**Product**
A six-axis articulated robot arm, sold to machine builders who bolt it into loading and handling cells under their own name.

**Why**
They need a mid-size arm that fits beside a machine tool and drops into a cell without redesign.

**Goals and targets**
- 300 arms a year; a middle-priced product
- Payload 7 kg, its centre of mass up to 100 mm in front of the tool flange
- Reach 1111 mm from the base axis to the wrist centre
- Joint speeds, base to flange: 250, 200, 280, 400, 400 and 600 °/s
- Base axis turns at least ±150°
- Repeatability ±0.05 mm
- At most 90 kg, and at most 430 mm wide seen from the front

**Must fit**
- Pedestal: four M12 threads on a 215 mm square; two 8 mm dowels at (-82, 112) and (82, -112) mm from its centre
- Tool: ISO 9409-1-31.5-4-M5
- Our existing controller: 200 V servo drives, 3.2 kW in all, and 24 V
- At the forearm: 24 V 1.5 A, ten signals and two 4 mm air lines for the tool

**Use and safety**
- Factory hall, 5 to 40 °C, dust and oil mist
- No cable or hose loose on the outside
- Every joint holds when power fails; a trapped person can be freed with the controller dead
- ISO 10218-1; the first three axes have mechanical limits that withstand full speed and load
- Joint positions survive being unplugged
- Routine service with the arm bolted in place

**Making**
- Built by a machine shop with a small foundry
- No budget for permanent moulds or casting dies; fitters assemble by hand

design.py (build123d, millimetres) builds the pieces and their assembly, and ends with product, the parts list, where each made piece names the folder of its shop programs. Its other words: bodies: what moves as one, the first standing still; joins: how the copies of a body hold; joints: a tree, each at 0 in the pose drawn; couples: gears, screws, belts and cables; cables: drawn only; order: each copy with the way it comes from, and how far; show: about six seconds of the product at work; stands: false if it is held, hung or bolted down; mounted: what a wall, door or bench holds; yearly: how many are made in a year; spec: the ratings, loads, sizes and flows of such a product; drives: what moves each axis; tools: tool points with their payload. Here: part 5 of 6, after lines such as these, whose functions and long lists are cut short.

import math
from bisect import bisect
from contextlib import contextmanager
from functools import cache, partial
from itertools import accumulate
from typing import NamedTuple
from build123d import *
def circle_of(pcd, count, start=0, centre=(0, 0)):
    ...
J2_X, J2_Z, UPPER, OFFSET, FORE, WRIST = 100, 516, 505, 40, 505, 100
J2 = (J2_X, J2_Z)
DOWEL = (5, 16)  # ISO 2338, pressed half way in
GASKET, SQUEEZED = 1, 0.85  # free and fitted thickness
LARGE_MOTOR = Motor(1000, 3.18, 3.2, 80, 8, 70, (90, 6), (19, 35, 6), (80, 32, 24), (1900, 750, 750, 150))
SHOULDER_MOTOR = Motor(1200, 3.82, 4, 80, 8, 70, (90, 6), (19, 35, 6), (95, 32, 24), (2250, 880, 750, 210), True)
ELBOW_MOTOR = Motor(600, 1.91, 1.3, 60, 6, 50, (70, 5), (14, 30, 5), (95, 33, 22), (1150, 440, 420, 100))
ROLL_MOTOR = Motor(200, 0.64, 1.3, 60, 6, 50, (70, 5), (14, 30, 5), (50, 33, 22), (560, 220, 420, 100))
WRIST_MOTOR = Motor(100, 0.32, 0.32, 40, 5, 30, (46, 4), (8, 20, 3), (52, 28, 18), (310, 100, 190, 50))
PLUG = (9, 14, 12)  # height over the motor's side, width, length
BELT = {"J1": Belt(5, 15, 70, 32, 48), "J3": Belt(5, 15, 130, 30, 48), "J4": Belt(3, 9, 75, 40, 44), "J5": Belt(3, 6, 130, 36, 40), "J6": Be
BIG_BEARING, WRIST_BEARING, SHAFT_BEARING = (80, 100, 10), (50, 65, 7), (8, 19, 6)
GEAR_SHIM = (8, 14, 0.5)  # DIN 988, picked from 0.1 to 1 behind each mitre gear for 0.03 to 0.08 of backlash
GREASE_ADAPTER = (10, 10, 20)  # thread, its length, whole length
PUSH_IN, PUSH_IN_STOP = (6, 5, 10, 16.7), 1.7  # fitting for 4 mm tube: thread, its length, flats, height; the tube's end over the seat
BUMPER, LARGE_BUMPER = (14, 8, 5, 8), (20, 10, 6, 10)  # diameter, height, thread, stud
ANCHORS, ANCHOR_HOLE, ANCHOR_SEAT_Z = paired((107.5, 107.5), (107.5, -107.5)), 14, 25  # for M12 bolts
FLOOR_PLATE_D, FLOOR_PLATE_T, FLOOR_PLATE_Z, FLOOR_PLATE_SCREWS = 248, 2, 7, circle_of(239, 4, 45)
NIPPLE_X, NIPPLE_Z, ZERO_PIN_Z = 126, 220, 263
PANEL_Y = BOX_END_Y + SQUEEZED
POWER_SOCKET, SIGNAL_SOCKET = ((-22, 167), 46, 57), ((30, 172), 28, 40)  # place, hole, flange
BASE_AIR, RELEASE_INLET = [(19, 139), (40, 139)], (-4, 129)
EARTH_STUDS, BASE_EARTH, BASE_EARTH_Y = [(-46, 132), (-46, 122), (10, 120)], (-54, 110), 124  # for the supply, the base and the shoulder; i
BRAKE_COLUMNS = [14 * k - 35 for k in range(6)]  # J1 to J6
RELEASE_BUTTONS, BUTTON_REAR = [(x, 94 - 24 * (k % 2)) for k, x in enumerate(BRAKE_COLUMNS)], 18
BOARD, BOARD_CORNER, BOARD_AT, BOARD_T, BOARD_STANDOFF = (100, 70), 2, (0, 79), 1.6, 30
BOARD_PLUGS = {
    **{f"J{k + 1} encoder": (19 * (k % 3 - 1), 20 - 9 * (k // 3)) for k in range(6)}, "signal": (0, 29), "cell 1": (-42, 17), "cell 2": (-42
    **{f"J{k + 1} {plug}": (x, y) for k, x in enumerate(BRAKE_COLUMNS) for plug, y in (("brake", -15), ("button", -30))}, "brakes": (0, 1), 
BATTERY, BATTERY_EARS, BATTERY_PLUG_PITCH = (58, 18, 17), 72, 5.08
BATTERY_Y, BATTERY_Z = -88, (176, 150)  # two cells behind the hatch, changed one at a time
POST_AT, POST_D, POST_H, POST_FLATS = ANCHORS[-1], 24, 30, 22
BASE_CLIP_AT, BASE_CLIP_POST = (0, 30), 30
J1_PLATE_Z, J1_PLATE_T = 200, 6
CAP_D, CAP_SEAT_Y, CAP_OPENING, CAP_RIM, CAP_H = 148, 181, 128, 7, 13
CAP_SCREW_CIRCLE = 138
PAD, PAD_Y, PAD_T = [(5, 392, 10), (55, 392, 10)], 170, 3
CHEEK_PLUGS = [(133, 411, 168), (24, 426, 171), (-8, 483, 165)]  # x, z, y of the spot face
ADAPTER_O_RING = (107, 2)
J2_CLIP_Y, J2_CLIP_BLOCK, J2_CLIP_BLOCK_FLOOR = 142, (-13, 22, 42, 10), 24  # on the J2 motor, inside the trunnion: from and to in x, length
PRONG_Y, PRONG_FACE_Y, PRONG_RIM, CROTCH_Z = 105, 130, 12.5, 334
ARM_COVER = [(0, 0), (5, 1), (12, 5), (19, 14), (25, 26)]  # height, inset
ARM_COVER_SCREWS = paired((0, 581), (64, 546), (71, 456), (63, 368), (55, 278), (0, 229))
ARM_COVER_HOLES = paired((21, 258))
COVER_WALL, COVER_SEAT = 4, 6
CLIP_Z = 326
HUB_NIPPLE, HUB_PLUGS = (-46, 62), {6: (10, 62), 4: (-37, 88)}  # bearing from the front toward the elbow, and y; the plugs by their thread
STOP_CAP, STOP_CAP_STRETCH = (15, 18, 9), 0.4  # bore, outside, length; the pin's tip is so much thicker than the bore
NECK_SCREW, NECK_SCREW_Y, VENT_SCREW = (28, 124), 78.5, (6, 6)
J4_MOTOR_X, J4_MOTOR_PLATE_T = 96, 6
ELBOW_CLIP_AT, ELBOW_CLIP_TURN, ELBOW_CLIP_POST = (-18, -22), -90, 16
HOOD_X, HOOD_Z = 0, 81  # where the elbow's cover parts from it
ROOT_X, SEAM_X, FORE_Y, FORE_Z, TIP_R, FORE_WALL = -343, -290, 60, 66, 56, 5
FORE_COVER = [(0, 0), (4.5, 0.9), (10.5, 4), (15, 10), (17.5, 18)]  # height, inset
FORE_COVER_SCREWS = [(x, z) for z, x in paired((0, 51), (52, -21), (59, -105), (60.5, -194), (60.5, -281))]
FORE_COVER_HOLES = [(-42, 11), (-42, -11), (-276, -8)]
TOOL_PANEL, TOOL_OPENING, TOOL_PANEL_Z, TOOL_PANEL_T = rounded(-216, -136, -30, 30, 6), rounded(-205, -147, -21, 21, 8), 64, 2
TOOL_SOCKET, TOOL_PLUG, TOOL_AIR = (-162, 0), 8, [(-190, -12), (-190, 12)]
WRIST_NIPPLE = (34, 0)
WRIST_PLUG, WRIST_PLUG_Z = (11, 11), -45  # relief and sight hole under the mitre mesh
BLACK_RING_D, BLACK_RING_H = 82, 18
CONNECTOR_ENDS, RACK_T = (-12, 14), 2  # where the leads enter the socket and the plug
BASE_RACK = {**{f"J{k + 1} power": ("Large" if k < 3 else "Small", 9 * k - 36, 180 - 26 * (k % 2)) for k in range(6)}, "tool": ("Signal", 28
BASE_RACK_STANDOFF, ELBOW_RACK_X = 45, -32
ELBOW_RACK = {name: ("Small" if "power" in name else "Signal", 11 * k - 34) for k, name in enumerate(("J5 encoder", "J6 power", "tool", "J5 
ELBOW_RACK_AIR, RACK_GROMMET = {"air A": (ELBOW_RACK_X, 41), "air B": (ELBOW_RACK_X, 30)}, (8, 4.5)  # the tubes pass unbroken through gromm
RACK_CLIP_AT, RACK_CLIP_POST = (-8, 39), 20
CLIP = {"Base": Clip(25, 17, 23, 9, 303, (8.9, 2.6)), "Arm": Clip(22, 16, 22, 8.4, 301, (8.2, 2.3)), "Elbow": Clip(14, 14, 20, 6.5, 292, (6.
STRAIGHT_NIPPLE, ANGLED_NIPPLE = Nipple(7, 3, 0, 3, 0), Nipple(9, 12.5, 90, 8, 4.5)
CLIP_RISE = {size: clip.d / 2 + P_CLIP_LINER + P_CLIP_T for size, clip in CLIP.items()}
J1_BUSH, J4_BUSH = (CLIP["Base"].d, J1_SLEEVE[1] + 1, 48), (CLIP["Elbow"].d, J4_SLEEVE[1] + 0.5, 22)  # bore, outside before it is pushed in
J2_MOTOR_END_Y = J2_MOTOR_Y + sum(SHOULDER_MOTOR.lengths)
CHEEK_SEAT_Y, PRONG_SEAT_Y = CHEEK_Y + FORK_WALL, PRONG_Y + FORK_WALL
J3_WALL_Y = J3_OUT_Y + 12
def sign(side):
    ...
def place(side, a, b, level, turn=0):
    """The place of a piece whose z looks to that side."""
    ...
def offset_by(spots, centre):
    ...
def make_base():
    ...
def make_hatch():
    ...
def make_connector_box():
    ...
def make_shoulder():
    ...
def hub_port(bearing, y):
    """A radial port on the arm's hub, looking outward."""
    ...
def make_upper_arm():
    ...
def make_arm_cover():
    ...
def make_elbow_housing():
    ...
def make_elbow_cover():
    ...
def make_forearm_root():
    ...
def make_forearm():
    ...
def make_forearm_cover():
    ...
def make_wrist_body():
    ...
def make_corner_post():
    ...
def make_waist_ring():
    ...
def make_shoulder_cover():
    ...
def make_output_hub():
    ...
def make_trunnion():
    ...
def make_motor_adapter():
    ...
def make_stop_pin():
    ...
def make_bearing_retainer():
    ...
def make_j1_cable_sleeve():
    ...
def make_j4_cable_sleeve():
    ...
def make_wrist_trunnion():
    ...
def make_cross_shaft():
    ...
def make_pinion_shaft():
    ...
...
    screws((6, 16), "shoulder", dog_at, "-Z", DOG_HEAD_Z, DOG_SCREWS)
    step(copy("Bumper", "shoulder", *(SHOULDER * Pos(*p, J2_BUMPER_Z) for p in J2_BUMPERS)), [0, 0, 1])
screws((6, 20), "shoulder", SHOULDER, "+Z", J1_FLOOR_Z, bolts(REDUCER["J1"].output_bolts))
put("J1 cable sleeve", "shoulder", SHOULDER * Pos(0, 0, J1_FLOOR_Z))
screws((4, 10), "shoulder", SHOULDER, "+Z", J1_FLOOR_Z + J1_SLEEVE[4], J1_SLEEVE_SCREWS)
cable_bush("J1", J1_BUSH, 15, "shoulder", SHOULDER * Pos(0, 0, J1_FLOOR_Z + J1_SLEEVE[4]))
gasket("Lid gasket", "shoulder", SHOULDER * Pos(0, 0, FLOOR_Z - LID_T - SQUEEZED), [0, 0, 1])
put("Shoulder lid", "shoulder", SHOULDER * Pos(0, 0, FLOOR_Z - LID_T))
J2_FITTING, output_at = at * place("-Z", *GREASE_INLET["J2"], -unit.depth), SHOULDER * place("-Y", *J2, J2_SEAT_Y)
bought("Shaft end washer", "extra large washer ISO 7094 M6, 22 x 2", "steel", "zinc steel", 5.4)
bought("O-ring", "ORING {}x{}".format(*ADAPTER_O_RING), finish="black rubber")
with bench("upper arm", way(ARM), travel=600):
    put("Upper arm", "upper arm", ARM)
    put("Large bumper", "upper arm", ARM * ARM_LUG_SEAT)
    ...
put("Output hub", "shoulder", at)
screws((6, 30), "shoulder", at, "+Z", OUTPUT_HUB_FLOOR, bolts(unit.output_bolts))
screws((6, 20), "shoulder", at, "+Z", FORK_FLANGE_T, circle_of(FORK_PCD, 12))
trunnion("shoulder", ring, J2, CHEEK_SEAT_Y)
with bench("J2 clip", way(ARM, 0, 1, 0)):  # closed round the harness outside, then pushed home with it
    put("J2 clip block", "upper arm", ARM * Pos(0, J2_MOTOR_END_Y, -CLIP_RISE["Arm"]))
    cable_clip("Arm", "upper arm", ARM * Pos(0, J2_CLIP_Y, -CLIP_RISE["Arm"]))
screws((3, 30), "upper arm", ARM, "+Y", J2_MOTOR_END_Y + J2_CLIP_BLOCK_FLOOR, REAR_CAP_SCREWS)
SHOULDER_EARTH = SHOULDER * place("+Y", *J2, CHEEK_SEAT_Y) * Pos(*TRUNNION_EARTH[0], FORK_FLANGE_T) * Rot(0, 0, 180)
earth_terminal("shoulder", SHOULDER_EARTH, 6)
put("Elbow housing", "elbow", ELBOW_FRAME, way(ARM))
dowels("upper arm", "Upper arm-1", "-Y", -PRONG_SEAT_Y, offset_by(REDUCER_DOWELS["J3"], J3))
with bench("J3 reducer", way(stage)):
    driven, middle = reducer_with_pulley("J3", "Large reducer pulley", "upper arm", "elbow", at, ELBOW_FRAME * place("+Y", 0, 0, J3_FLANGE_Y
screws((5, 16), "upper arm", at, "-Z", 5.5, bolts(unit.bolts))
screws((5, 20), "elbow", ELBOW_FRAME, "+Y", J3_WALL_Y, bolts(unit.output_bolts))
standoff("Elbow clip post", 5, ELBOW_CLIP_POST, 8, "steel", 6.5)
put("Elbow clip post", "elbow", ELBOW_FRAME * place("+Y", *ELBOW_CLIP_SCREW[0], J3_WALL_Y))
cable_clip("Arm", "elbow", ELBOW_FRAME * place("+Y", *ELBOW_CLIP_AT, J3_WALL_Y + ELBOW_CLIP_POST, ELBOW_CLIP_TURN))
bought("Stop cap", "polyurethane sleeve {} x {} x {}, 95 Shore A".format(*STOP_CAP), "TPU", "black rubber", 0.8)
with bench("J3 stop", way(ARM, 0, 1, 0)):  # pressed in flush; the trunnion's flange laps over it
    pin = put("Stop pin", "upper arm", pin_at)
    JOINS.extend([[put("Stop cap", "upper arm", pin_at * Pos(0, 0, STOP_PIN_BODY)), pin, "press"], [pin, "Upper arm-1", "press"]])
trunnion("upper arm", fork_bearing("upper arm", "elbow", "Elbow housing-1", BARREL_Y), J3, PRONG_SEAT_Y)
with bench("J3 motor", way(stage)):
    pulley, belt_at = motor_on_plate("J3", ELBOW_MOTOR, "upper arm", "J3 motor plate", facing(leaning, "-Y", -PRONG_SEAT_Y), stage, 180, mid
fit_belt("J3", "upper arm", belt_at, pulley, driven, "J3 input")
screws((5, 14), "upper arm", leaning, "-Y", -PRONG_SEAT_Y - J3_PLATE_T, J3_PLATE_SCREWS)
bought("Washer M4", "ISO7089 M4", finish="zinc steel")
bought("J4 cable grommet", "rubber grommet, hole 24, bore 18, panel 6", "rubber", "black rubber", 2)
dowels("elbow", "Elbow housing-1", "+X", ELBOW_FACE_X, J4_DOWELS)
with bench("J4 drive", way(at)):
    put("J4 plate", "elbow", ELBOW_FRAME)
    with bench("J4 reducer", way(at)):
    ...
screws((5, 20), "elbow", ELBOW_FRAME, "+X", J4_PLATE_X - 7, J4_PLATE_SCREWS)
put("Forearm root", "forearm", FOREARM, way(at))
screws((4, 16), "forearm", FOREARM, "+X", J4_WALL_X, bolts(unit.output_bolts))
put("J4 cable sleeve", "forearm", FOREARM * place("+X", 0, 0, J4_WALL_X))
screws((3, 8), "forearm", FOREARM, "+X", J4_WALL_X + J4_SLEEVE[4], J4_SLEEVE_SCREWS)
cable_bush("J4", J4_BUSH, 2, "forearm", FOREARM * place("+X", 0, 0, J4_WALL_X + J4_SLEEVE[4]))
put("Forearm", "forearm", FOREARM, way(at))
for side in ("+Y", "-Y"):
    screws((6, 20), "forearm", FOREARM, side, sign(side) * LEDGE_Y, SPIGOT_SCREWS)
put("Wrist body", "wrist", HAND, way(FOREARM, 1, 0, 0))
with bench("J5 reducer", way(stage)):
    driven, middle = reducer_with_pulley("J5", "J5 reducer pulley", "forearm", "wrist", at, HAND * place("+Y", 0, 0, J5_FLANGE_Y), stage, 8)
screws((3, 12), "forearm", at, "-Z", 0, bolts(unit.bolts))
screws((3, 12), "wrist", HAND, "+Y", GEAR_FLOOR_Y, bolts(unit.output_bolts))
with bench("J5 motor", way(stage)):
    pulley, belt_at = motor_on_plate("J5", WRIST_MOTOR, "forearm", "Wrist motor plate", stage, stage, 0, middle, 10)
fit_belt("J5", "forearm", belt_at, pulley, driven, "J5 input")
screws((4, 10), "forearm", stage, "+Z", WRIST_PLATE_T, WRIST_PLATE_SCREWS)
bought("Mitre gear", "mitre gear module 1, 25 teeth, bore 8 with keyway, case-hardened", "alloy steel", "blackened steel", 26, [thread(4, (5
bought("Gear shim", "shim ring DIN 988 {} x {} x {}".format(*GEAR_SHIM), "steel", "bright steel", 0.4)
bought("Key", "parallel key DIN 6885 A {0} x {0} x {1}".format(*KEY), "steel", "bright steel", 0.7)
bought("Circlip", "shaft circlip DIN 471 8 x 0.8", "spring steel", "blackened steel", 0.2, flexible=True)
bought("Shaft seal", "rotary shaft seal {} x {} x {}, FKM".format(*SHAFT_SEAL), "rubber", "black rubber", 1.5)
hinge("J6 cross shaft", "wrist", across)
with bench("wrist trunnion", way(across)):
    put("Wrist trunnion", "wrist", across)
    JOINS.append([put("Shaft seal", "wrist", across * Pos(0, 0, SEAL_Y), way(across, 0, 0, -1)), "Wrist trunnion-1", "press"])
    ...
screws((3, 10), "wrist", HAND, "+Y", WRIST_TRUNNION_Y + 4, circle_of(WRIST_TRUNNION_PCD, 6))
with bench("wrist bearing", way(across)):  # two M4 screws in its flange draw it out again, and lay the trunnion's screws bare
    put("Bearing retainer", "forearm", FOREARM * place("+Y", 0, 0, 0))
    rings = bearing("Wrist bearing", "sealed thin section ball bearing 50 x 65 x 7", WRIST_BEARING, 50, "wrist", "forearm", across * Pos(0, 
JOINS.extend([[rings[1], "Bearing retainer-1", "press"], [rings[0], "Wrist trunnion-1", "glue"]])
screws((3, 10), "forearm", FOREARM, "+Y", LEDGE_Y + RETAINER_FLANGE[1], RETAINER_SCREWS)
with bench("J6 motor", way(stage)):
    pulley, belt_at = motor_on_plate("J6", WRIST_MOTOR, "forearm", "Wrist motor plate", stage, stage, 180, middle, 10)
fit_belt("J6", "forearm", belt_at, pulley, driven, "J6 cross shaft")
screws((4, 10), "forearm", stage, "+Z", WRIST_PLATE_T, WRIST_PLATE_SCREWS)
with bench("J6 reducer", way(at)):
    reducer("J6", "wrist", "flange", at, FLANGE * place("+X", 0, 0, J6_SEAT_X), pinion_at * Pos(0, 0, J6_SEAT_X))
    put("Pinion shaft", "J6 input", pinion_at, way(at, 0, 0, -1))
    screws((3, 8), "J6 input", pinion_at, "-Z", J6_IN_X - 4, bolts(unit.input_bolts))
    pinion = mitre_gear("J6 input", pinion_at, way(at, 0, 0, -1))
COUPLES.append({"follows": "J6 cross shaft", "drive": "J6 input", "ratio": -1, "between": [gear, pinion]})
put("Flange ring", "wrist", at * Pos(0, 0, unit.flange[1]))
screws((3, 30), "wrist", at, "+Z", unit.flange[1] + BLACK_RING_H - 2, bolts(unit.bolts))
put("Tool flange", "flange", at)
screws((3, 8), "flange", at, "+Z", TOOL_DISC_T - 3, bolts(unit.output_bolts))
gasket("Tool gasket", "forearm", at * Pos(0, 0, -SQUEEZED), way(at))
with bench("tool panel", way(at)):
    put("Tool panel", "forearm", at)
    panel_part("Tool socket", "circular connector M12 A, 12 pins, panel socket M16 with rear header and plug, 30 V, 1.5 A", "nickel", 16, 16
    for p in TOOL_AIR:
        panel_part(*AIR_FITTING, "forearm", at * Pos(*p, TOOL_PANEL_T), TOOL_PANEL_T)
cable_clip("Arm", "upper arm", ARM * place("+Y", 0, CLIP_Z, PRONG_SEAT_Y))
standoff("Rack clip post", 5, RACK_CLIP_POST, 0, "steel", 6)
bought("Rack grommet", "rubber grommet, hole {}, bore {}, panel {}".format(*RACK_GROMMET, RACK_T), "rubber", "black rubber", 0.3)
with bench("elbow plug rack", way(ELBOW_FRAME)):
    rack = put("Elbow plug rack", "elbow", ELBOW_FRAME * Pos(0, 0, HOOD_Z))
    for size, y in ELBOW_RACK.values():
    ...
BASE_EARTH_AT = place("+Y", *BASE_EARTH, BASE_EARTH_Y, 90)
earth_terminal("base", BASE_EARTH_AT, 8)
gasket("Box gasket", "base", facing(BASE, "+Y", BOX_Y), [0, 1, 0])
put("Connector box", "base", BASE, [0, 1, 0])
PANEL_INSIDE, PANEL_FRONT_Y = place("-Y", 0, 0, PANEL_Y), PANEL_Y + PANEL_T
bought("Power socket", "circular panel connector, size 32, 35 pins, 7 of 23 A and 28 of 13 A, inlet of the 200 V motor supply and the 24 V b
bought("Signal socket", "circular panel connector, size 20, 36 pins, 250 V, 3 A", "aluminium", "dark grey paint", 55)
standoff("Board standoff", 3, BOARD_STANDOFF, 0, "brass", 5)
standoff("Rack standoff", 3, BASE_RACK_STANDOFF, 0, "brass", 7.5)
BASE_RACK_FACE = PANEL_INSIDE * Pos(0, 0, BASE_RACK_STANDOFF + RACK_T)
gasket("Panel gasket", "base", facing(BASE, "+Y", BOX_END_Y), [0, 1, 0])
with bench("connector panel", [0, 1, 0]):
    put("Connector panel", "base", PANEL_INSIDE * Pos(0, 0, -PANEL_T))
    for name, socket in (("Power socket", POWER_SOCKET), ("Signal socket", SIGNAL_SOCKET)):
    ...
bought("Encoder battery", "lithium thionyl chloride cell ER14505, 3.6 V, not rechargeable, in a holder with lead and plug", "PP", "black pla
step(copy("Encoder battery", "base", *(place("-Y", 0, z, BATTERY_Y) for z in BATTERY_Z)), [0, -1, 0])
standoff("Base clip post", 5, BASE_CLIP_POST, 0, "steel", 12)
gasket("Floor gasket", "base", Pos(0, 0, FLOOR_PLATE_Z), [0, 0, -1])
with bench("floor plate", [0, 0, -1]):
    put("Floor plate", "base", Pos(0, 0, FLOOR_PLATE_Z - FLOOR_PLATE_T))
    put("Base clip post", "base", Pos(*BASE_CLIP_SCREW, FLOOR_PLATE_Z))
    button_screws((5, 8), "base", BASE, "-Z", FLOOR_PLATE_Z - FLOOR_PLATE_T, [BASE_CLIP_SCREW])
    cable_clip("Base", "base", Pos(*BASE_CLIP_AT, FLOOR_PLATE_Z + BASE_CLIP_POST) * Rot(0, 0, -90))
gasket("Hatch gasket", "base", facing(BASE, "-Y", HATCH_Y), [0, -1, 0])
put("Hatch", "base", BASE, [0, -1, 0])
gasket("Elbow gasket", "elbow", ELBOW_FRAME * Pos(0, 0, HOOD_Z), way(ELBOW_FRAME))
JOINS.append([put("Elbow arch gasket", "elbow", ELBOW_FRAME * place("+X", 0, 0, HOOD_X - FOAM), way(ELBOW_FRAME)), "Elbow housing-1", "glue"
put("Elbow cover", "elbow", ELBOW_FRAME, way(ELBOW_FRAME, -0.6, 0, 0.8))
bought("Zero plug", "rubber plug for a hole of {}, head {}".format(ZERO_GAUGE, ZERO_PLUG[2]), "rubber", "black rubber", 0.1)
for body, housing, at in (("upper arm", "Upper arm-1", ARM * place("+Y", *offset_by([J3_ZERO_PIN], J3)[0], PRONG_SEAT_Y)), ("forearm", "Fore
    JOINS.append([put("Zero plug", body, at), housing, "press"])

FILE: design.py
for side in ("+Y", "-Y"):
    k = sign(side)
    at = SHOULDER * place(side, *J2, k * CAP_SEAT_Y)
    gasket("Shoulder gasket", "shoulder", at, way(at))
    put("Shoulder cover", "shoulder", at * Pos(0, 0, SQUEEZED))
    cover_screws((4, 14), "shoulder", at, "+Z", SQUEEZED + 4, circle_of(CAP_SCREW_CIRCLE, 4))
    put("Oblong pad", "shoulder", SHOULDER * place(side, sum(p[0] for p in PAD) / 2, PAD[0][1], k * PAD_Y) * Pos(-sum(p[0] for p in PAD) / 2, -PAD[0][1]))
    screws((6, 10), "shoulder", SHOULDER, side, k * (PAD_Y + PAD_T), [p[:2] for p in PAD])
    for x, z, y in CHEEK_PLUGS:
        set_screw((4, 4), "shoulder", SHOULDER * place(side, x, z, k * y))
    for name, body, at, size, seat_z, spots, plugs, top in (
            ("Arm", "upper arm", facing(ARM, side, k * PRONG_FACE_Y), (4, 16), COVER_SEAT, ARM_COVER_SCREWS, ARM_COVER_HOLES, ARM_COVER[-1][0]),
            ("Forearm", "forearm", FOREARM * place(side, 0, 0, k * FORE_Y), (3, 12), COVER_SEAT - 1, FORE_COVER_SCREWS, FORE_COVER_HOLES, FORE_COVER[-1][0])):
        gasket(name + " gasket", body, at, way(at))
        put(name + " cover", body, at * Pos(0, 0, SQUEEZED))
        cover_screws(size, body, at, "+Z", SQUEEZED + seat_z, spots)
        for p in plugs:
            set_screw((4, 4), body, at * Pos(*p, SQUEEZED + top - 0.2))
cover_screws(VENT_SCREW, "upper arm", ARM, "+Y", NECK_SCREW_Y, [NECK_SCREW])
GREASE_POINTS = {"J1": ("base", J1_FITTING, place("+X", 0, NIPPLE_Z, NIPPLE_X, -90)), "J2": ("upper arm", J2_FITTING, ARM * hub_port(*HUB_NIPPLE))}
for body, _, at in GREASE_POINTS.values():  # each tube is drawn out through its hole and pushed into its adapter first
    put("Grease adapter", body, at)
    put("Angled grease nipple", body, at)
for size, port in HUB_PLUGS.items():
    set_screw((size, size), "upper arm", ARM * hub_port(*port) * Pos(0, 0, -0.2))
put("Grease nipple", "wrist", HAND * Pos(*WRIST_NIPPLE, BLACK_RING_D / 2), travel=60)
set_screw((8, 8), "wrist", HAND * place("-Z", *WRIST_PLUG, WRIST_PLUG_Z))
JOINS.append([put("Corner post", "base", Pos(*POST_AT, ANCHOR_SEAT_Z), travel=60), "Base-1", "press"])
for name in ("Tool socket", "Air fitting"):
    PIECES[name]["material"] = "nickel-plated brass"


# ---------------------------------------------------------------- Harness

class Core(NamedTuple):
    """A cable of the harness, and its place in the bundle where that is round, flat, and fanned about the J2 encoder."""
    d: float
    finish: str
    round: tuple  # radius, angle
    flat: tuple  # across, row
    fan: float  # angle
    drop: tuple  # how far it runs straight into the base, and the height at which it joins the bundle


# The cables are those made for the inside of robots: finely stranded wire in thin-wall ETFE (600 V, the sizes of AS22759/18), a served screen and an FEP sheath
WIRE = {26: 0.8, 22: 1.1, 18: 1.55, 16: 1.8}  # over the insulation, by AWG
LAY = {"six cores": 3, "three pairs": 3.5, "twelve cores": 4.15}  # across, in wires
SCREEN, SHEATH = 0.2, 0.3


def cable_d(lay, gauge):
    return round(LAY[lay] * WIRE[gauge] + 2 * (SCREEN + SHEATH), 1)


LARGE_CABLE, J3_CABLE, SMALL_CABLE = (cable_d("six cores", gauge) for gauge in (16, 18, 22))  # three phases, earth and the brake pair
ENCODER_CABLE, TOOL_CABLE, BRAKE_PAIR, AIR_LINE = cable_d("three pairs", 26), cable_d("twelve cores", 26), 2 * WIRE[22], 4
POWER_LEAD, SIGNAL_LEAD, BRAKE_LEAD, EARTH_LEAD, AIR_TUBE = "#e8731a rubber", "#2f8f46 rubber", "red rubber", "#b9c81e rubber", "#3a78d8 plastic"

HARNESS = {  # the first seven pass J4: 13 across, and 36% of its sleeve's bore
    "tool": Core(TOOL_CABLE, "black rubber", (0, 0), (-2, -1), 91, (22, 90)),
    "J5 power": Core(SMALL_CABLE, POWER_LEAD, (4.4, 240), (-6.5, -1), 102, (26, 94)),
    "J6 power": Core(SMALL_CABLE, POWER_LEAD, (4.4, 300), (2.5, -1), 80, (16, 92)),
    "J5 encoder": Core(ENCODER_CABLE, SIGNAL_LEAD, (4.2, 0), (7, -1), 49, (12, 80)),
    "J6 encoder": Core(ENCODER_CABLE, SIGNAL_LEAD, (4.2, 180), (-11, -1), 124, (52, 68)),
    "air A": Core(AIR_LINE, AIR_TUBE, (4.3, 120), (-7, 1), 113, (28, 112)),
    "air B": Core(AIR_LINE, AIR_TUBE, (4.3, 60), (3, 1), 59, (40, 92)),
    "J4 power": Core(SMALL_CABLE, POWER_LEAD, (7.5, 90), (-2, 1), 69, (46, 150)),
    "J4 encoder": Core(ENCODER_CABLE, SIGNAL_LEAD, (7.2, 30), (8, 1), 28, (50, 90)),
    "J3 power": Core(J3_CABLE, POWER_LEAD, (8, 150), (-13, 1), 152, (46, 150)),
    "J3 encoder": Core(ENCODER_CABLE, SIGNAL_LEAD, (8.2, 0), (13, 1), 15, (12, 76)),
    "J2 power": Core(LARGE_CABLE, POWER_LEAD, (8.2, 208), (-17, -1), 0, (36, 132)),
    "J2 encoder": Core(ENCODER_CABLE, SIGNAL_LEAD, (7.3, 330), (11.5, -1), 0, (66, 80)),
    "shoulder earth": Core(3, EARTH_LEAD, (7, 270), (-2, -2.4), 0, (24, 112)),
}
FAN_R, ROW, WIDEST_BEND = 30, 2.8, 45
BASE_RUN_Z, CLIP_Y, ELBOW_CLIP_Y = FLOOR_PLATE_Z + BASE_CLIP_POST + CLIP_RISE["Base"], PRONG_SEAT_Y + CLIP_RISE["Arm"], J3_WALL_Y + ELBOW_CLIP_POST + CLIP_RISE["Arm"]
RACK_RUN_Z = HOOD_Z + RACK_T + RACK_CLIP_POST + CLIP_RISE["Elbow"]
GATHER, SERVICE_LOOP = (44, 142), [(-54, 106), (-90, BASE_CLIP_AT[1])]  # where the leads from the panel come down together, and the corners of their slack before the base clip
LOOP_X, LOOP_Y = 80, -68  # far corner of the J1 loop
COIL_R, COIL_Y, COIL_CORNERS = 52, 46, 6  # the J4 loop: three quarters of a turn in the elbow's barrel, which end on the J4 axis

# The middle of each loom, corner by corner: link, point, how the cables lie, which way is across.
# The cables are torsion-rated (360 degrees a metre), lie loose in a greased braided sleeve, and are gripped on both sides of each joint, with it in the middle of its range.
# Every lead passes the grip on its motor's own link before it leaves the bundle. The shortest twists between the grips over:
#   J1, 170 degrees each way: 485 mm from the base clip, round the loop, to the J1 bush
#   J2, 119 degrees: 340 mm from the J1 bush to the clip on the J2 motor
#   J3, 135 degrees: 380 mm from the clip in the left prong, in a bow under the cover, to the clip in the elbow's barrel
#   J4, 190 degrees: 565 mm from the clip on the elbow's rack, round the coil, to the J4 bush
# The sleeve isn't drawn
TO_CHEEK = [
    *(("base", (*GATHER, z), "round", (-0.35, 1, 0)) for z in (100, BASE_RUN_Z - 3)),
    *(("base", (x, y, BASE_RUN_Z), "round", (*across, 0)) for x, y, across in (
        (*SERVICE_LOOP[0], (-0.7, 0.7)), (*SERVICE_LOOP[1], (-1, -0.6)), (*BASE_CLIP_AT, (0, -1)), (LOOP_X, BASE_CLIP_AT[1], (-1, -1)), (LOOP_X, LOOP_Y, (-1, 1)), (0, LOOP_Y, (1, 1)), (0, 0, (1, 0)))),
    ("base", (0, 0, 130), "round", (0.8, -0.6, 0)), ("base", (0, 0, 200), "round", (0.3, -1, 0)),
    ("shoulder", (0, 0, 300), "round", (1, 0, 0)), ("shoulder", (0, 0, 361), "round", (1, 0, 0)), ("shoulder", (45, 132, 360), "flat", (1, 0, 0))]
TO_J2_CLIP = [*TO_CHEEK, ("shoulder", (92, 157, 432), "flat", (1, 0, 0)), ("shoulder", (J2_X, J2_CLIP_Y + 40, J2_Z), "round", (1, 0, 0.3)), *(("upper arm", (0, J2_CLIP_Y + dy, 0), "round", (1, 0, 0)) for dy in (4, -12))]
TO_NECK = [*TO_J2_CLIP, ("upper arm", (0, J2_MOTOR_END_Y - 1, 0), "fan", (1, 0, 0)), ("upper arm", (0, 54, 100), "round", (1, 0, 0))]
TO_ELBOW = [
    *TO_NECK, ("upper arm", (0, 66, 216), "round", (1, 0, 0)), *(("upper arm", (0, CLIP_Y, CLIP_Z + dz), "round", (1, 0, 0)) for dz in (-26, 20)),
    ("upper arm", (42, CLIP_Y + 2, 412), "round", (1, 0, 0)), ("upper arm", (50, 139.5, 476), "round", (1, 0, 0.5)), ("upper arm", (0, 139.5, UPPER), "round", (0.5, 0, 0.9)), ("elbow", (10, 70, -6), "round", (0.7, 0, 0.7)),
    *(("elbow", (x, ELBOW_CLIP_Y, ELBOW_CLIP_AT[1]), "round", across) for x, across in ((36, (1, -1, 0)), (ELBOW_CLIP_AT[0], (0, -1, 0)), (-52, (0, -1, 0))))]
ARM_LOOM = [*TO_ELBOW, ("elbow", (-48, ELBOW_CLIP_Y, 18), "round", (0, -1, 0))]
COIL = [(x, COIL_Y * (1 - (k + 1) / COIL_CORNERS), z) for k in range(COIL_CORNERS) for x, z in circle_of(2 * COIL_R / math.cos(math.pi / 8), 1, -22.5 - 45 * k, (0, OFFSET + 4 - COIL_R))]
FOREARM_LOOM = [
    ("elbow", (ELBOW_RACK_X, 0, RACK_RUN_Z), "round", (1, 0, 0)), ("elbow", (ELBOW_RACK_X, RACK_CLIP_AT[1], RACK_RUN_Z), "round", (1, -1, 0)),
    *(("elbow", p, "round", (0, -1, 0)) for p in [*((RACK_CLIP_AT[0] + dx, RACK_CLIP_AT[1], RACK_RUN_Z) for dx in (-6, 14)), (COIL_R, COIL_Y, RACK_RUN_Z - 4), *COIL, (30, 0, OFFSET)]),
    ("elbow", (85, 0, OFFSET), "round", (0, -0.8, 0.6)), ("elbow", (135, 0, OFFSET), "round", (0, 0.1, 1)), ("forearm", (-312, 0, 0), "round", (0, 1, 0))]


def on(body, *points):
    return [(body, (FRAME[body] * Pos(*p)).position) for p in points]


def lane(name, loom):
    """The corners of one cable beside those of its loom."""
    core, middles, way_on = HARNESS[name], [on(body, p)[0][1] for body, p, _, _ in loom], []
    for k, (body, at, lie, across) in enumerate(loom):
        legs = [(q - p).normalized() for p, q in zip(middles[max(k - 1, 0):k + 2], middles[max(k - 1, 0) + 1:k + 2])]
        ahead, turn = (legs[0] + legs[-1]).normalized(), legs[-1] - legs[0]
        if lie == "fan":
            way_on += on(body, (FAN_R * math.cos(math.radians(core.fan)), at[1], FAN_R * math.sin(math.radians(core.fan))))
            continue
        side = Vector(way(FRAME[body], *across))
        side = (side - ahead * side.dot(ahead)).normalized()
        u, v = (core.flat[0], core.flat[1] * ROW) if lie == "flat" else circle_of(2 * core.round[0], 1, core.round[1])[0]
        offset = side * u + ahead.cross(side) * v
        mitre = turn.normalized() * (offset.dot(turn.normalized()) * (1 / ahead.dot(legs[0]) - 1)) if turn.length > 0.01 else Vector()
        way_on.append((body, middles[k] + offset + mitre))
    return way_on


def plug(joint, which, lead, *leaves):
    """The last two corners of a cable: straight into a motor's power plug (0) or encoder plug (1), from the way that it leaves."""
    spec, body, at, _ = MOTORS[joint]
    sizes = (PLUG, (PLUG[1], PLUG[0], PLUG[2]))[which]
    face = plug_centres(spec)[which] + Vector(*(k * size / 2 for k, size in zip(leaves, sizes)))
    return [(body, (at * Pos(face + Vector(leaves) * s)).position) for s in (lead, 0)]


def cable(d, finish, corners):
    """Bent round each corner as widely as its legs allow."""
    points = [p for _, p in corners]
    legs = [q - p for p, q in zip(points, points[1:])]
    turns = [0, *(math.tan(math.radians(a.get_angle(b)) / 2) for a, b in zip(legs, legs[1:])), 0]
    radii = [leg.length / (a + b + 1e-9) for leg, a, b in zip(legs, turns, turns[1:])]
    through = [(corners[0][0], points[0], legs[0])]
    for k in range(1, len(legs)):
        back = turns[k] * min(radii[k - 1], radii[k], WIDEST_BEND)
        for leg, k_way in ((legs[k - 1], -1), (legs[k], 1)):
            p = points[k] + leg.normalized() * (k_way * back)
            if (p - through[-1][1]).length > 2 and (p - points[-1]).length > 2:
                through.append((corners[k][0], p, leg))
    through.append((corners[-1][0], points[-1], legs[-1]))
    return {"d": d, "finish": finish, "through": [[body, [round(v, 2) for v in p], [round(v, 4) for v in leg.normalized()]] for body, p, leg in through]}


def from_socket(socket, dx, dz, lead):
    (x, z), _, _ = socket
    return on("base", (x + dx, SOCKET_REAR_Y, z + dz), (x + dx, SOCKET_REAR_Y - lead, z + dz))


def from_board(name, lead, dx=0):
    x, z = offset_by([BOARD_PLUGS[name]], BOARD_AT)[0]
    return on("base", (x + dx, BOARD_PLUG_Y, z), (x + dx, BOARD_PLUG_Y - lead, z))


def from_base_rack(name, end, lead, dz=0):
    """Out of a connector's socket (0) or its plug (1)."""
    _, x, z = BASE_RACK[name]
    return [("base", (BASE_RACK_FACE * Pos(x, z + dz, CONNECTOR_ENDS[end] + s)).position) for s in (0, lead if end else -lead)]


def from_earth_stud(k):
    """Out of a ring terminal on the panel, and sideways along it."""
    (x, z), y = EARTH_STUDS[k], PANEL_Y - 2.2
    return on("base", (x + 14, y, z), (x + 26, y, z))


def pigtail(name):
    """Single wires from the pins of a round socket to the rack."""
    (_, x, z), socket = BASE_RACK[name], SIGNAL_SOCKET if name == "tool" else POWER_SOCKET
    dx, dz = x - socket[0][0], z - socket[0][1]
    inward = min(1, (socket[1] / 2 - 3) / math.hypot(dx, dz))
    return from_socket(socket, dx * inward, dz * inward, 6) + from_base_rack(name, 0, 6)[::-1]


def brake_tail(k):
    """The brake pair leaves the sheath of its motor's cable at the plug, and goes to the board."""
    name = f"J{k + 1} power"
    return from_base_rack(name, 1, 8, -4) + on("base", (BASE_RACK[name][1], 154, 134), (BRAKE_COLUMNS[k], BOARD_PLUG_Y - 8, 114)) + from_board(f"J{k + 1} brake", 8)[::-1]


def battery_lead(cell, end):
    """From one end of a cell's holder, along the base's right wall with a bight of slack, to its pole of the plug."""
    y, out, low = BATTERY_Y - BATTERY[2] / 2, end * (BATTERY[0] / 2 + 9), BATTERY_Z[cell] - 13 + end
    x = -57 - 3 * cell - 0.75 * end
    way_back = [(end * BATTERY[0] / 2, y, BATTERY_Z[cell]), (out, y, BATTERY_Z[cell]), (out, y, low), (out, -60, low), (x, -40, low), (x, 0, 72), (x, 40, 72), (x, 70, 165), (x + 2, 100, 165), (x + 4, 150, 128)]
    return on("base", *way_back) + from_board(f"cell {cell + 1}", 10, end * BATTERY_PLUG_PITCH / 2)[::-1]


def button_lead(k):
    """From a release button, round the board's lower edge, to its plug."""
    (x, z), rear, below = RELEASE_BUTTONS[k], PANEL_FRONT_Y - BUTTON_REAR, BOARD_AT[1] - BOARD[1] / 2 - 10
    return on("base", (x, rear, z), (x, rear - 8, z), (x, rear - 8, below), (x, BOARD_PLUG_Y - 8, below)) + from_board(f"J{k + 1} button", 8)[::-1]


def from_encoder_plug(name, lead):
    """Between the brake tails."""
    return from_board(name, lead, -BOARD_PLUGS[name][0] * 5 / 19)


def down_the_box(name):
    """From a cable's start to the head of the arm loom."""
    head, (lead, level) = lane(name, ARM_LOOM)[0][1], HARNESS[name].drop
    if name in BASE_RACK:
        start = from_base_rack(name, 1, lead, 2)
    elif name in BOARD_PLUGS:
        start = from_encoder_plug(name, lead)
    elif "air" in name:
        x, z = BASE_AIR[name == "air B"]
        start = on("base", (x, PANEL_FRONT_Y - 14, z), (x, 204, z), (x, 184, z - 7), (x, 184 - lead, z - 7))
    else:
        start = from_earth_stud(2) + on("base", (48, 200, 122), (52, 200 - lead, 122))
    return start + on("base", (head.X, head.Y, level))


def to_elbow_rack(name):
    y, end = ELBOW_RACK[name][1], HOOD_Z + RACK_T + CONNECTOR_ENDS[0]
    return on("elbow", (ELBOW_RACK_X, y, end - 18), (ELBOW_RACK_X, y, end))


def from_elbow_rack(name):
    """Up from its plug, into its lane of the forearm loom."""
    first, *rest = lane(name, FOREARM_LOOM)
    head, y = (ELBOW_FRAME.inverse() * Pos(first[1])).position, ELBOW_RACK[name][1]
    return on("elbow", (head.X, y, HOOD_Z + RACK_T + CONNECTOR_ENDS[1]), (head.X, y, head.Z)) + rest


def past_elbow_rack(name):
    """An air tube, in front of the sockets and up through its hole."""
    (x, y), rest = ELBOW_RACK_AIR[name], lane(name, FOREARM_LOOM)[2:]
    head = (ELBOW_FRAME.inverse() * Pos(rest[0][1])).position
    return on("elbow", (y / 2 - 34, y - 36, 66), (x, y, 50), (x, y, head.Z)) + rest


def grease_tube(joint, *corners):
    """From the inlet of a reducer to the adapter in the wall."""
    body, fitting, port = GREASE_POINTS[joint]
    ends = [[(body, (at * Pos(0, 0, z)).position) for z in levels] for at, levels in ((fitting, (PUSH_IN_STOP, PUSH_IN[3], 42)), (port, (-GREASE_ADAPTER[2] - 16, -GREASE_ADAPTER[2], -GREASE_ADAPTER[1])))]
    return 4, "clear", ends[0] + on(body, *corners) + ends[1]


SOCKET_REAR_Y, BOARD_PLUG_Y = PANEL_FRONT_Y - 16, PANEL_Y - BOARD_STANDOFF - BOARD_T - 9
TOOL_PORT_Z = TOOL_PANEL_Z + TOOL_PANEL_T - 14
IN_FOREARM = {  # from the J4 bush on; the tool cable and the tubes have a bight, so that their panel lifts off
    "J5 power": on("forearm", (-268, -3, -5), (-234, -6, -34)) + plug("J5", 0, 27, 0, -1, 0),
    "J6 power": on("forearm", (-280, 3, -4)) + plug("J6", 0, 20, 1, 0, 0),
    "J5 encoder": on("forearm", (-268, 7, 2), (-232, 36, 30), (-182, 36, 30)) + plug("J5", 1, 14, -1, 0, 0),
    "J6 encoder": on("forearm", (-268, -7, 2)) + plug("J6", 1, 24, 1, 0, 0),
    "tool": on("forearm", (-264, 0, 0), (-226, -28, 30), (-122, -28, 30), (-122, 0, 28), (*TOOL_SOCKET, 28), (*TOOL_SOCKET, TOOL_PORT_Z - TOOL_PLUG)),
    **{name: on("forearm", (-264, y / 4, 5), (-236, 3 * y, 44), (x + 40, 3 * y, 44), (x + 40, y, 33), (x, y, 33), (x, y, TOOL_PORT_Z)) for name, (x, y) in zip(ELBOW_RACK_AIR, TOOL_AIR)},
}
BRANCHES = {  # how far a cable follows the arm loom, and its own corners from there
    "shoulder earth": (TO_CHEEK, on("shoulder", (90, 142, 424)) + [("shoulder", (SHOULDER_EARTH * Pos(0, y, 2.2)).position) for y in (-40, -14)]),
    "J2 power": (TO_J2_CLIP[:-1], plug("J2", 0, 10, 0, 0, -1)),
    "J2 encoder": (TO_J2_CLIP[:-1], plug("J2", 1, 10, 0, 0, -1)),
    "J3 power": (TO_NECK, on("upper arm", (-20, 30, 170)) + plug("J3", 0, 50, 0, 0, -1)),
    "J3 encoder": (TO_NECK, on("upper arm", (18, 48, 190)) + plug("J3", 1, 20, 0, 0, -1)),
    "J4 power": (ARM_LOOM, on("elbow", (-4, -46, 56), (4, -44, 68)) + plug("J4", 0, 30, 0, 0, -1)),
    "J4 encoder": (ARM_LOOM, on("elbow", (-28, -44, 50)) + plug("J4", 1, 17, 0, 0, -1)),
    **{name: (ARM_LOOM, to_elbow_rack(name)) for name in ELBOW_RACK},
    **{name: (ARM_LOOM, past_elbow_rack(name) + IN_FOREARM[name]) for name in ELBOW_RACK_AIR},
}
ROUTES = {name: (core.d, core.finish, down_the_box(name) + lane(name, ARM_LOOM)[1:len(BRANCHES[name][0])] + BRANCHES[name][1]) for name, core in HARNESS.items()}
ROUTES |= {
    **{name + " in the forearm": (HARNESS[name].d, HARNESS[name].finish, from_elbow_rack(name) + IN_FOREARM[name]) for name in ELBOW_RACK},
    **{name + " pigtail": (3, "black rubber" if name == "tool" else POWER_LEAD, pigtail(name)) for name in BASE_RACK},
    **{f"J{k + 1} brake": (BRAKE_PAIR, BRAKE_LEAD, brake_tail(k)) for k in range(6)},
    "J1 power": (LARGE_CABLE, POWER_LEAD, from_base_rack("J1 power", 1, 22, 2) + on("base", (-46, 146, 66)) + plug("J1", 0, 54, 0, 0, -1)),
    "J1 encoder": (ENCODER_CABLE, SIGNAL_LEAD, from_encoder_plug("J1 encoder", 26) + on("base", (-54, 156, 76), (-56, 90, 76), (-38, 51, 76), (-38, 51, 18)) + plug("J1", 1, 56, 0, 0, -1)),
    "encoder lines": (5, SIGNAL_LEAD, from_socket(SIGNAL_SOCKET, 4, -8, 17) + on("base", (29, 194, 124), (29, 163, 124)) + from_board("signal", 19)[::-1]),
    "brake lines": (5, BRAKE_LEAD, from_socket(POWER_SOCKET, 4, -19, 15) + on("base", (-28, 196, 118), (-28, 161, 118), (-32, 161, 80)) + from_board("brakes", 21)[::-1]),
    "release inlet": (3, BRAKE_LEAD, on("base", (RELEASE_INLET[0], PANEL_FRONT_Y - 14, RELEASE_INLET[1]), (RELEASE_INLET[0], 202, RELEASE_INLET[1]), (42, 200, 119), (42, BOARD_PLUG_Y - 11, 119)) + from_board("inlet", 11)[::-1]),
    **{f"J{k + 1} button": (BRAKE_PAIR, BRAKE_LEAD, button_lead(k)) for k in range(6)},
    **{f"cell {cell + 1} {pole}": (1.3, colour, battery_lead(cell, end)) for cell in range(2) for pole, colour, end in (("plus", "red rubber", -1), ("minus", "black rubber", 1))},
    "earth": (3.5, EARTH_LEAD, from_earth_stud(0) + on("base", (-20, 198, EARTH_STUDS[0][1])) + from_socket(POWER_SOCKET, -16, -8, 13)[::-1]),
    "base earth": (3.5, EARTH_LEAD, from_earth_stud(1) + on("base", (-20, 198, 122), (-44, 184, 122), (-70, 166, 122), (-70, 166, 36), (-24, 152, 36)) + [("base", (BASE_EARTH_AT * Pos(0, y, 2.2)).position) for y in (-30, -14)]),
    "J1 grease": grease_tube("J1", (76, -6, 194)),
    "J2 grease": grease_tube("J2", (30, 26, -52)),
}


def copies(piece, places):
    return [at * piece for at in places]


if __name__ == "__main__":
    assembly = Compound(children=[
        *copies(make_base(), AT["Base"]),  # Base
        *copies(make_stop_foam(), AT["Stop foam"]),  # Stop foam
        *copies(make_reducer_housing("J1"), AT["J1 reducer housing"]),  # J1 reducer housing
        *copies(make_reducer_output("J1"), AT["J1 reducer output"]),  # J1 reducer output
        *copies(make_reducer_input("J1"), AT["J1 reducer input"]),  # J1 reducer input
        *copies(make_reducer_pulley("J1"), AT["Large reducer pulley"]),  # Large reducer pulley
        *copies(make_screw(4, 10), AT["Screw M4x10"]),  # Screw M4x10
        *copies(make_push_in_fitting(), AT["Grease fitting"]),  # Grease fitting
        *copies(make_relief_plug(), AT["Relief plug"]),  # Relief plug
        *copies(make_screw(6, 25), AT["Screw M6x25"]),  # Screw M6x25
        *copies(make_j1_motor_plate(), AT["J1 motor plate"]),  # J1 motor plate
        *copies(make_motor_stator(LARGE_MOTOR), AT["Large motor stator"]),  # Large motor stator
        *copies(make_motor_rotor(LARGE_MOTOR), AT["Large motor rotor"]),  # Large motor rotor
        *copies(make_motor_brake(LARGE_MOTOR), AT["Large motor brake"]),  # Large motor brake
        *copies(make_motor_encoder(LARGE_MOTOR), AT["Large motor encoder"]),  # Large motor encoder
        *copies(make_screw(6, 14), AT["Screw M6x14"]),  # Screw M6x14
        *copies(make_motor_pulley(BELT["J1"], LARGE_MOTOR), AT["J1 motor pulley"]),  # J1 motor pulley
        *copies(make_set_screw(4, 5), AT["Set screw M4x5"]),  # Set screw M4x5
        *copies(make_grommet(J1_GUIDE, J1_PLATE_T, 36), AT["J1 cable grommet"]),  # J1 cable grommet
        *copies(make_belt(BELT["J1"]), AT["J1 belt"]),  # J1 belt
        *copies(make_screw(6, 16), AT["Screw M6x16"]),  # Screw M6x16
        *copies(make_waist_ring(), AT["Waist ring"]),  # Waist ring
        *copies(make_screw(5, 16), AT["Screw M5x16"]),  # Screw M5x16
        *copies(make_holder_gasket(), AT["Holder gasket"]),  # Holder gasket
        *copies(make_stop_holder(), AT["Stop holder"]),  # Stop holder
        *copies(make_screw(5, 12), AT["Cover screw M5x12"]),  # Cover screw M5x12
        *copies(make_stop_bar(), AT["Stop bar"]),  # Stop bar
        *copies(make_sight_glass(), AT["Sight glass"]),  # Sight glass
        *copies(make_stop_pin(), AT["Stop pin"]),  # Stop pin
        *copies(make_ring(*STOP_CAP), AT["Stop cap"]),  # Stop cap
        *copies(make_shoulder(), AT["Shoulder"]),  # Shoulder
        *copies(make_stop_dog(), AT["Stop dog"]),  # Stop dog
        *copies(make_bumper(*BUMPER), AT["Bumper"]),  # Bumper
        *copies(make_screw(6, 20), AT["Screw M6x20"]),  # Screw M6x20
        *copies(make_j1_cable_sleeve(), AT["J1 cable sleeve"]),  # J1 cable sleeve
        *copies(make_cable_bush(*J1_BUSH), AT["J1 cable bush"]),  # J1 cable bush
        *copies(make_lid_gasket(), AT["Lid gasket"]),  # Lid gasket
        *copies(make_shoulder_lid(), AT["Shoulder lid"]),  # Shoulder lid
        *copies(make_button_screw(4, 10), AT["Button screw M4x10"]),  # Button screw M4x10
        *copies(make_upper_arm(), AT["Upper arm"]),  # Upper arm
        *copies(make_bumper(*LARGE_BUMPER), AT["Large bumper"]),  # Large bumper
        *copies(make_reducer_housing("J2"), AT["J2 reducer housing"]),  # J2 reducer housing
        *copies(make_reducer_output("J2"), AT["J2 reducer output"]),  # J2 reducer output
        *copies(make_wave_generator(), AT["J2 reducer input"]),  # J2 reducer input
        *copies(make_motor_adapter(), AT["Motor adapter"]),  # Motor adapter
        *copies(make_o_ring(*ADAPTER_O_RING), AT["O-ring"]),  # O-ring
        *copies(make_motor_stator(SHOULDER_MOTOR), AT["J2 motor stator"]),  # J2 motor stator
        *copies(make_motor_rotor(SHOULDER_MOTOR), AT["J2 motor rotor"]),  # J2 motor rotor
        *copies(make_motor_brake(SHOULDER_MOTOR), AT["J2 motor brake"]),  # J2 motor brake
        *copies(make_motor_encoder(SHOULDER_MOTOR), AT["J2 motor encoder"]),  # J2 motor encoder
        *copies(make_ring(*END_WASHER), AT["Shaft end washer"]),  # Shaft end washer
        *copies(make_output_hub(), AT["Output hub"]),  # Output hub
        *copies(make_screw(6, 30), AT["Screw M6x30"]),  # Screw M6x30
        *copies(make_bearing_ring(BIG_BEARING, True), AT["Fork bearing inner ring"]),  # Fork bearing inner ring
        *copies(make_bearing_ring(BIG_BEARING, False), AT["Fork bearing outer ring"]),  # Fork bearing outer ring
        *copies(make_trunnion(), AT["Trunnion"]),  # Trunnion
        *copies(make_j2_clip_block(), AT["J2 clip block"]),  # J2 clip block
        *copies(make_ring_terminal(), AT["Earth terminal"]),  # Earth terminal
        *copies(make_screw(4, 6), AT["Cover screw M4x6"]),  # Cover screw M4x6
        *copies(make_elbow_housing(), AT["Elbow housing"]),  # Elbow housing
        *copies(make_reducer_housing("J3"), AT["J3 reducer housing"]),  # J3 reducer housing
        *copies(make_reducer_output("J3"), AT["J3 reducer output"]),  # J3 reducer output

        *copies(make_reducer_input("J3"), AT["J3 reducer input"]),  # J3 reducer input
        *copies(make_screw(5, 20), AT["Screw M5x20"]),  # Screw M5x20
        *copies(make_standoff(5, 8, ELBOW_CLIP_POST, 8), AT["Elbow clip post"]),  # Elbow clip post
        *copies(make_p_clip_band(CLIP["Elbow"]), AT["Elbow clip band"]),  # Elbow clip band
        *copies(make_p_clip_liner(CLIP["Elbow"]), AT["Elbow clip liner"]),  # Elbow clip liner
        *copies(make_screw(5, 8), AT["Screw M5x8"]),  # Screw M5x8
        *copies(make_j3_motor_plate(), AT["J3 motor plate"]),  # J3 motor plate
        *copies(make_motor_stator(ELBOW_MOTOR), AT["J3 motor stator"]),  # J3 motor stator
        *copies(make_motor_rotor(ELBOW_MOTOR), AT["J3 motor rotor"]),  # J3 motor rotor
        *copies(make_motor_brake(ELBOW_MOTOR), AT["J3 motor brake"]),  # J3 motor brake
        *copies(make_motor_encoder(ELBOW_MOTOR), AT["J3 motor encoder"]),  # J3 motor encoder
        *copies(make_screw(5, 12), AT["Screw M5x12"]),  # Screw M5x12
        *copies(make_motor_pulley(BELT["J3"], ELBOW_MOTOR), AT["J3 motor pulley"]),  # J3 motor pulley
        *copies(make_belt(BELT["J3"]), AT["J3 belt"]),  # J3 belt
        *copies(make_screw(5, 14), AT["Screw M5x14"]),  # Screw M5x14
        *copies(make_dowel(*DOWEL), AT["Dowel"]),  # Dowel
        *copies(make_j4_plate(), AT["J4 plate"]),  # J4 plate
        *copies(make_reducer_housing("J4"), AT["J4 reducer housing"]),  # J4 reducer housing
        *copies(make_reducer_output("J4"), AT["J4 reducer output"]),  # J4 reducer output
        *copies(make_reducer_input("J4"), AT["J4 reducer input"]),  # J4 reducer input
        *copies(make_reducer_pulley("J4"), AT["J4 reducer pulley"]),  # J4 reducer pulley
        *copies(make_screw(3, 8), AT["Screw M3x8"]),  # Screw M3x8
        *copies(make_screw(3, 14), AT["Screw M3x14"]),  # Screw M3x14
        *copies(make_j4_motor_block(), AT["J4 motor block"]),  # J4 motor block
        *copies(make_screw(4, 20), AT["Screw M4x20"]),  # Screw M4x20
        *copies(make_j4_motor_plate(), AT["J4 motor plate"]),  # J4 motor plate
        *copies(make_motor_stator(ROLL_MOTOR), AT["J4 motor stator"]),  # J4 motor stator
        *copies(make_motor_rotor(ROLL_MOTOR), AT["J4 motor rotor"]),  # J4 motor rotor
        *copies(make_motor_brake(ROLL_MOTOR), AT["J4 motor brake"]),  # J4 motor brake
        *copies(make_motor_encoder(ROLL_MOTOR), AT["J4 motor encoder"]),  # J4 motor encoder
        *copies(make_motor_pulley(BELT["J4"], ROLL_MOTOR), AT["J4 motor pulley"]),  # J4 motor pulley
        *copies(make_set_screw(3, 5), AT["Set screw M3x5"]),  # Set screw M3x5
        *copies(make_grommet(J4_GUIDE, J4_MOTOR_PLATE_T, 18), AT["J4 cable grommet"]),  # J4 cable grommet
        *copies(make_belt(BELT["J4"]), AT["J4 belt"]),  # J4 belt
        *copies(make_ring(*WASHER), AT["Washer M4"]),  # Washer M4
        *copies(make_screw(4, 16), AT["Screw M4x16"]),  # Screw M4x16
        *copies(make_forearm_root(), AT["Forearm root"]),  # Forearm root
        *copies(make_j4_cable_sleeve(), AT["J4 cable sleeve"]),  # J4 cable sleeve
        *copies(make_cable_bush(*J4_BUSH), AT["J4 cable bush"]),  # J4 cable bush
        *copies(make_forearm(), AT["Forearm"]),  # Forearm
        *copies(make_wrist_body(), AT["Wrist body"]),  # Wrist body
        *copies(make_reducer_housing("J5"), AT["J5 reducer housing"]),  # J5 reducer housing
        *copies(make_reducer_output("J5"), AT["J5 reducer output"]),  # J5 reducer output
        *copies(make_reducer_input("J5"), AT["J5 reducer input"]),  # J5 reducer input
        *copies(make_reducer_pulley("J5"), AT["J5 reducer pulley"]),  # J5 reducer pulley
        *copies(make_screw(3, 12), AT["Screw M3x12"]),  # Screw M3x12
        *copies(make_wrist_motor_plate(), AT["Wrist motor plate"]),  # Wrist motor plate
        *copies(make_motor_stator(WRIST_MOTOR), AT["Wrist motor stator"]),  # Wrist motor stator
        *copies(make_motor_rotor(WRIST_MOTOR), AT["Wrist motor rotor"]),  # Wrist motor rotor
        *copies(make_motor_brake(WRIST_MOTOR), AT["Wrist motor brake"]),  # Wrist motor brake
        *copies(make_motor_encoder(WRIST_MOTOR), AT["Wrist motor encoder"]),  # Wrist motor encoder
        *copies(make_motor_pulley(BELT["J5"], WRIST_MOTOR), AT["Wrist pulley"]),  # Wrist pulley
        *copies(make_belt(BELT["J5"]), AT["J5 belt"]),  # J5 belt
        *copies(make_wrist_trunnion(), AT["Wrist trunnion"]),  # Wrist trunnion
        *copies(make_shaft_seal(), AT["Shaft seal"]),  # Shaft seal
        *copies(make_bearing_ring(SHAFT_BEARING, True), AT["Shaft bearing inner ring"]),  # Shaft bearing inner ring
        *copies(make_bearing_ring(SHAFT_BEARING, False), AT["Shaft bearing outer ring"]),  # Shaft bearing outer ring
        *copies(make_cross_shaft(), AT["Cross shaft"]),  # Cross shaft
        *copies(make_circlip(), AT["Circlip"]),  # Circlip
        *copies(make_ring(*GEAR_SHIM), AT["Gear shim"]),  # Gear shim
        *copies(make_key(), AT["Key"]),  # Key
        *copies(make_mitre_gear(), AT["Mitre gear"]),  # Mitre gear
        *copies(make_keyed_pulley(BELT["J6"], BELT["J6"].driven, WRIST_MOTOR), AT["Cross shaft pulley"]),  # Cross shaft pulley
        *copies(make_set_screw(4, 4), AT["Set screw M4x4"]),  # Set screw M4x4
        *copies(make_screw(3, 10), AT["Screw M3x10"]),  # Screw M3x10
        *copies(make_bearing_retainer(), AT["Bearing retainer"]),  # Bearing retainer
        *copies(make_bearing_ring(WRIST_BEARING, True), AT["Wrist bearing inner ring"]),  # Wrist bearing inner ring
        *copies(make_bearing_ring(WRIST_BEARING, False), AT["Wrist bearing outer ring"]),  # Wrist bearing outer ring
        *copies(make_belt(BELT["J6"]), AT["J6 belt"]),  # J6 belt
        *copies(make_reducer_housing("J6"), AT["J6 reducer housing"]),  # J6 reducer housing
        *copies(make_reducer_output("J6"), AT["J6 reducer output"]),  # J6 reducer output
        *copies(make_reducer_input("J6"), AT["J6 reducer input"]),  # J6 reducer input
        *copies(make_pinion_shaft(), AT["Pinion shaft"]),  # Pinion shaft
        *copies(make_flange_ring(), AT["Flange ring"]),  # Flange ring
        *copies(make_screw(3, 30), AT["Screw M3x30"]),  # Screw M3x30
        *copies(make_tool_flange(), AT["Tool flange"]),  # Tool flange
        *copies(make_tool_gasket(), AT["Tool gasket"]),  # Tool gasket
        *copies(make_tool_panel(), AT["Tool panel"]),  # Tool panel
        *copies(make_tool_socket(), AT["Tool socket"]),  # Tool socket
        *copies(make_panel_nut(16, 19), AT["Tool socket nut"]),  # Tool socket nut
        *copies(make_air_fitting(), AT["Air fitting"]),  # Air fitting
        *copies(make_panel_nut(12, 14), AT["Air fitting nut"]),  # Air fitting nut
        *copies(make_screw(3, 8), AT["Cover screw M3x8"]),  # Cover screw M3x8
        *copies(make_p_clip_band(CLIP["Arm"]), AT["Arm clip band"]),  # Arm clip band
        *copies(make_p_clip_liner(CLIP["Arm"]), AT["Arm clip liner"]),  # Arm clip liner
        *copies(make_elbow_plug_rack(), AT["Elbow plug rack"]),  # Elbow plug rack
        *copies(make_grommet(RACK_GROMMET[0], RACK_T, RACK_GROMMET[1]), AT["Rack grommet"]),  # Rack grommet
        *copies(make_connector("Large"), AT["Large connector"]),  # Large connector
        *copies(make_connector("Small"), AT["Small connector"]),  # Small connector
        *copies(make_connector("Signal"), AT["Signal connector"]),  # Signal connector
        *copies(make_standoff(5, 8, RACK_CLIP_POST), AT["Rack clip post"]),  # Rack clip post
        *copies(make_screw(4, 8), AT["Cover screw M4x8"]),  # Cover screw M4x8
        *copies(make_box_gasket(), AT["Box gasket"]),  # Box gasket
        *copies(make_connector_box(), AT["Connector box"]),  # Connector box
        *copies(make_screw(5, 30), AT["Cover screw M5x30"]),  # Cover screw M5x30
        *copies(make_panel_gasket(), AT["Panel gasket"]),  # Panel gasket
        *copies(make_connector_panel(), AT["Connector panel"]),  # Connector panel
        *copies(make_round_socket(POWER_SOCKET, 35), AT["Power socket"]),  # Power socket
        *copies(make_screw(3, 6), AT["Cover screw M3x6"]),  # Cover screw M3x6
        *copies(make_round_socket(SIGNAL_SOCKET, 36), AT["Signal socket"]),  # Signal socket
        *copies(make_release_button(), AT["Brake release button"]),  # Brake release button
        *copies(make_panel_nut(12, 14), AT["Brake release button nut"]),  # Brake release button nut
        *copies(make_release_inlet(), AT["Release inlet"]),  # Release inlet
        *copies(make_panel_nut(12, 14), AT["Release inlet nut"]),  # Release inlet nut
        *copies(make_screw(4, 5), AT["Cover screw M4x5"]),  # Cover screw M4x5
        *copies(make_button_guard(), AT["Button guard"]),  # Button guard
        *copies(make_brake_notice(), AT["Brake notice"]),  # Brake notice
        *copies(make_standoff(3, 5.5, BOARD_STANDOFF), AT["Board standoff"]),  # Board standoff
        *copies(make_screw(3, 16), AT["Cover screw M3x16"]),  # Cover screw M3x16
        *copies(make_battery_and_brake_board(), AT["Battery and brake board"]),  # Battery and brake board
        *copies(make_standoff(3, 5.5, BASE_RACK_STANDOFF), AT["Rack standoff"]),  # Rack standoff
        *copies(make_base_plug_rack(), AT["Base plug rack"]),  # Base plug rack
        *copies(make_screw(4, 12), AT["Cover screw M4x12"]),  # Cover screw M4x12
        *copies(make_battery(), AT["Encoder battery"]),  # Encoder battery
        *copies(make_floor_gasket(), AT["Floor gasket"]),  # Floor gasket
        *copies(make_floor_plate(), AT["Floor plate"]),  # Floor plate
        *copies(make_standoff(5, 8, BASE_CLIP_POST), AT["Base clip post"]),  # Base clip post
        *copies(make_button_screw(5, 8), AT["Button screw M5x8"]),  # Button screw M5x8
        *copies(make_p_clip_band(CLIP["Base"]), AT["Base clip band"]),  # Base clip band
        *copies(make_p_clip_liner(CLIP["Base"]), AT["Base clip liner"]),  # Base clip liner
        *copies(make_screw(4, 10), AT["Cover screw M4x10"]),  # Cover screw M4x10
        *copies(make_hatch_gasket(), AT["Hatch gasket"]),  # Hatch gasket
        *copies(make_hatch(), AT["Hatch"]),  # Hatch
        *copies(make_screw(4, 14), AT["Cover screw M4x14"]),  # Cover screw M4x14
        *copies(make_elbow_gasket(), AT["Elbow gasket"]),  # Elbow gasket
        *copies(make_elbow_arch_gasket(), AT["Elbow arch gasket"]),  # Elbow arch gasket
        *copies(make_elbow_cover(), AT["Elbow cover"]),  # Elbow cover
        *copies(make_zero_plug(), AT["Zero plug"]),  # Zero plug
        *copies(make_screw(4, 16), AT["Cover screw M4x16"]),  # Cover screw M4x16
        *copies(make_shoulder_gasket(), AT["Shoulder gasket"]),  # Shoulder gasket
        *copies(make_shoulder_cover(), AT["Shoulder cover"]),  # Shoulder cover
        *copies(make_oblong_pad(), AT["Oblong pad"]),  # Oblong pad
        *copies(make_screw(6, 10), AT["Screw M6x10"]),  # Screw M6x10
        *copies(make_arm_gasket(), AT["Arm gasket"]),  # Arm gasket
        *copies(make_arm_cover(), AT["Arm cover"]),  # Arm cover
        *copies(make_forearm_gasket(), AT["Forearm gasket"]),  # Forearm gasket
        *copies(make_forearm_cover(), AT["Forearm cover"]),  # Forearm cover
        *copies(make_screw(3, 12), AT["Cover screw M3x12"]),  # Cover screw M3x12
        *copies(make_screw(6, 6), AT["Cover screw M6x6"]),  # Cover screw M6x6
        *copies(make_grease_adapter(), AT["Grease adapter"]),  # Grease adapter
        *copies(make_grease_nipple(ANGLED_NIPPLE), AT["Angled grease nipple"]),  # Angled grease nipple
        *copies(make_grease_nipple(STRAIGHT_NIPPLE), AT["Grease nipple"]),  # Grease nipple
        *copies(make_set_screw(6, 6), AT["Set screw M6x6"]),  # Set screw M6x6
        *copies(make_set_screw(8, 8), AT["Set screw M8x8"]),  # Set screw M8x8
        *copies(make_corner_post(), AT["Corner post"]),  # Corner post
    ])

# Rated and peak torque at each joint, N m, and speed, degrees a second. At 65% through a reducer and 97% through a belt or the mitre gears, the motors'
# rated torques give 240, 298, 154, 35.5, 17.9 and 11.4 N m, at 5000, 4000, 5970, 5870, 5930 and 5830 of their 6000 rpm; J2 and J3 are rated as their reducers are
RATINGS = {"J1": (200, 500, 250), "J2": (294, 610, 200), "J3": (118, 304, 280), "J4": (34, 74, 400), "J5": (17.5, 43, 400), "J6": (11, 33, 600)}

product = {
    "name": "Six-axis articulated robot arm, 7 kg, 1111 mm reach",
    "yearly": 300,
    "pieces": PIECES,
    "bodies": BODIES,
    "joins": JOINS,  # "glue" is a retaining compound that lets go for service, or the adhesive of the foam pieces and the notice
    "joints": JOINTS,  # the controller keeps the ranges, and keeps the folded arm off the base; J1, J2 and J3 have a stop at each end as well
    "couples": COUPLES,  # the cross shaft and the J6 motor also turn with J5, through the mitre gears: only "with" says so
    "drives": [{"joint": joint, "by": MOTORS[joint][3][:2], "rated": rated, "peak": peak, "speed": speed, "brake": True, **({"with": "J5"} if joint == "J6" else {})} for joint, (rated, peak, speed) in RATINGS.items()],
    "tools": [{"on": "Tool flange-1", "at": point(FLANGE, WRIST, 0, 0), "payload_kg": 7}],
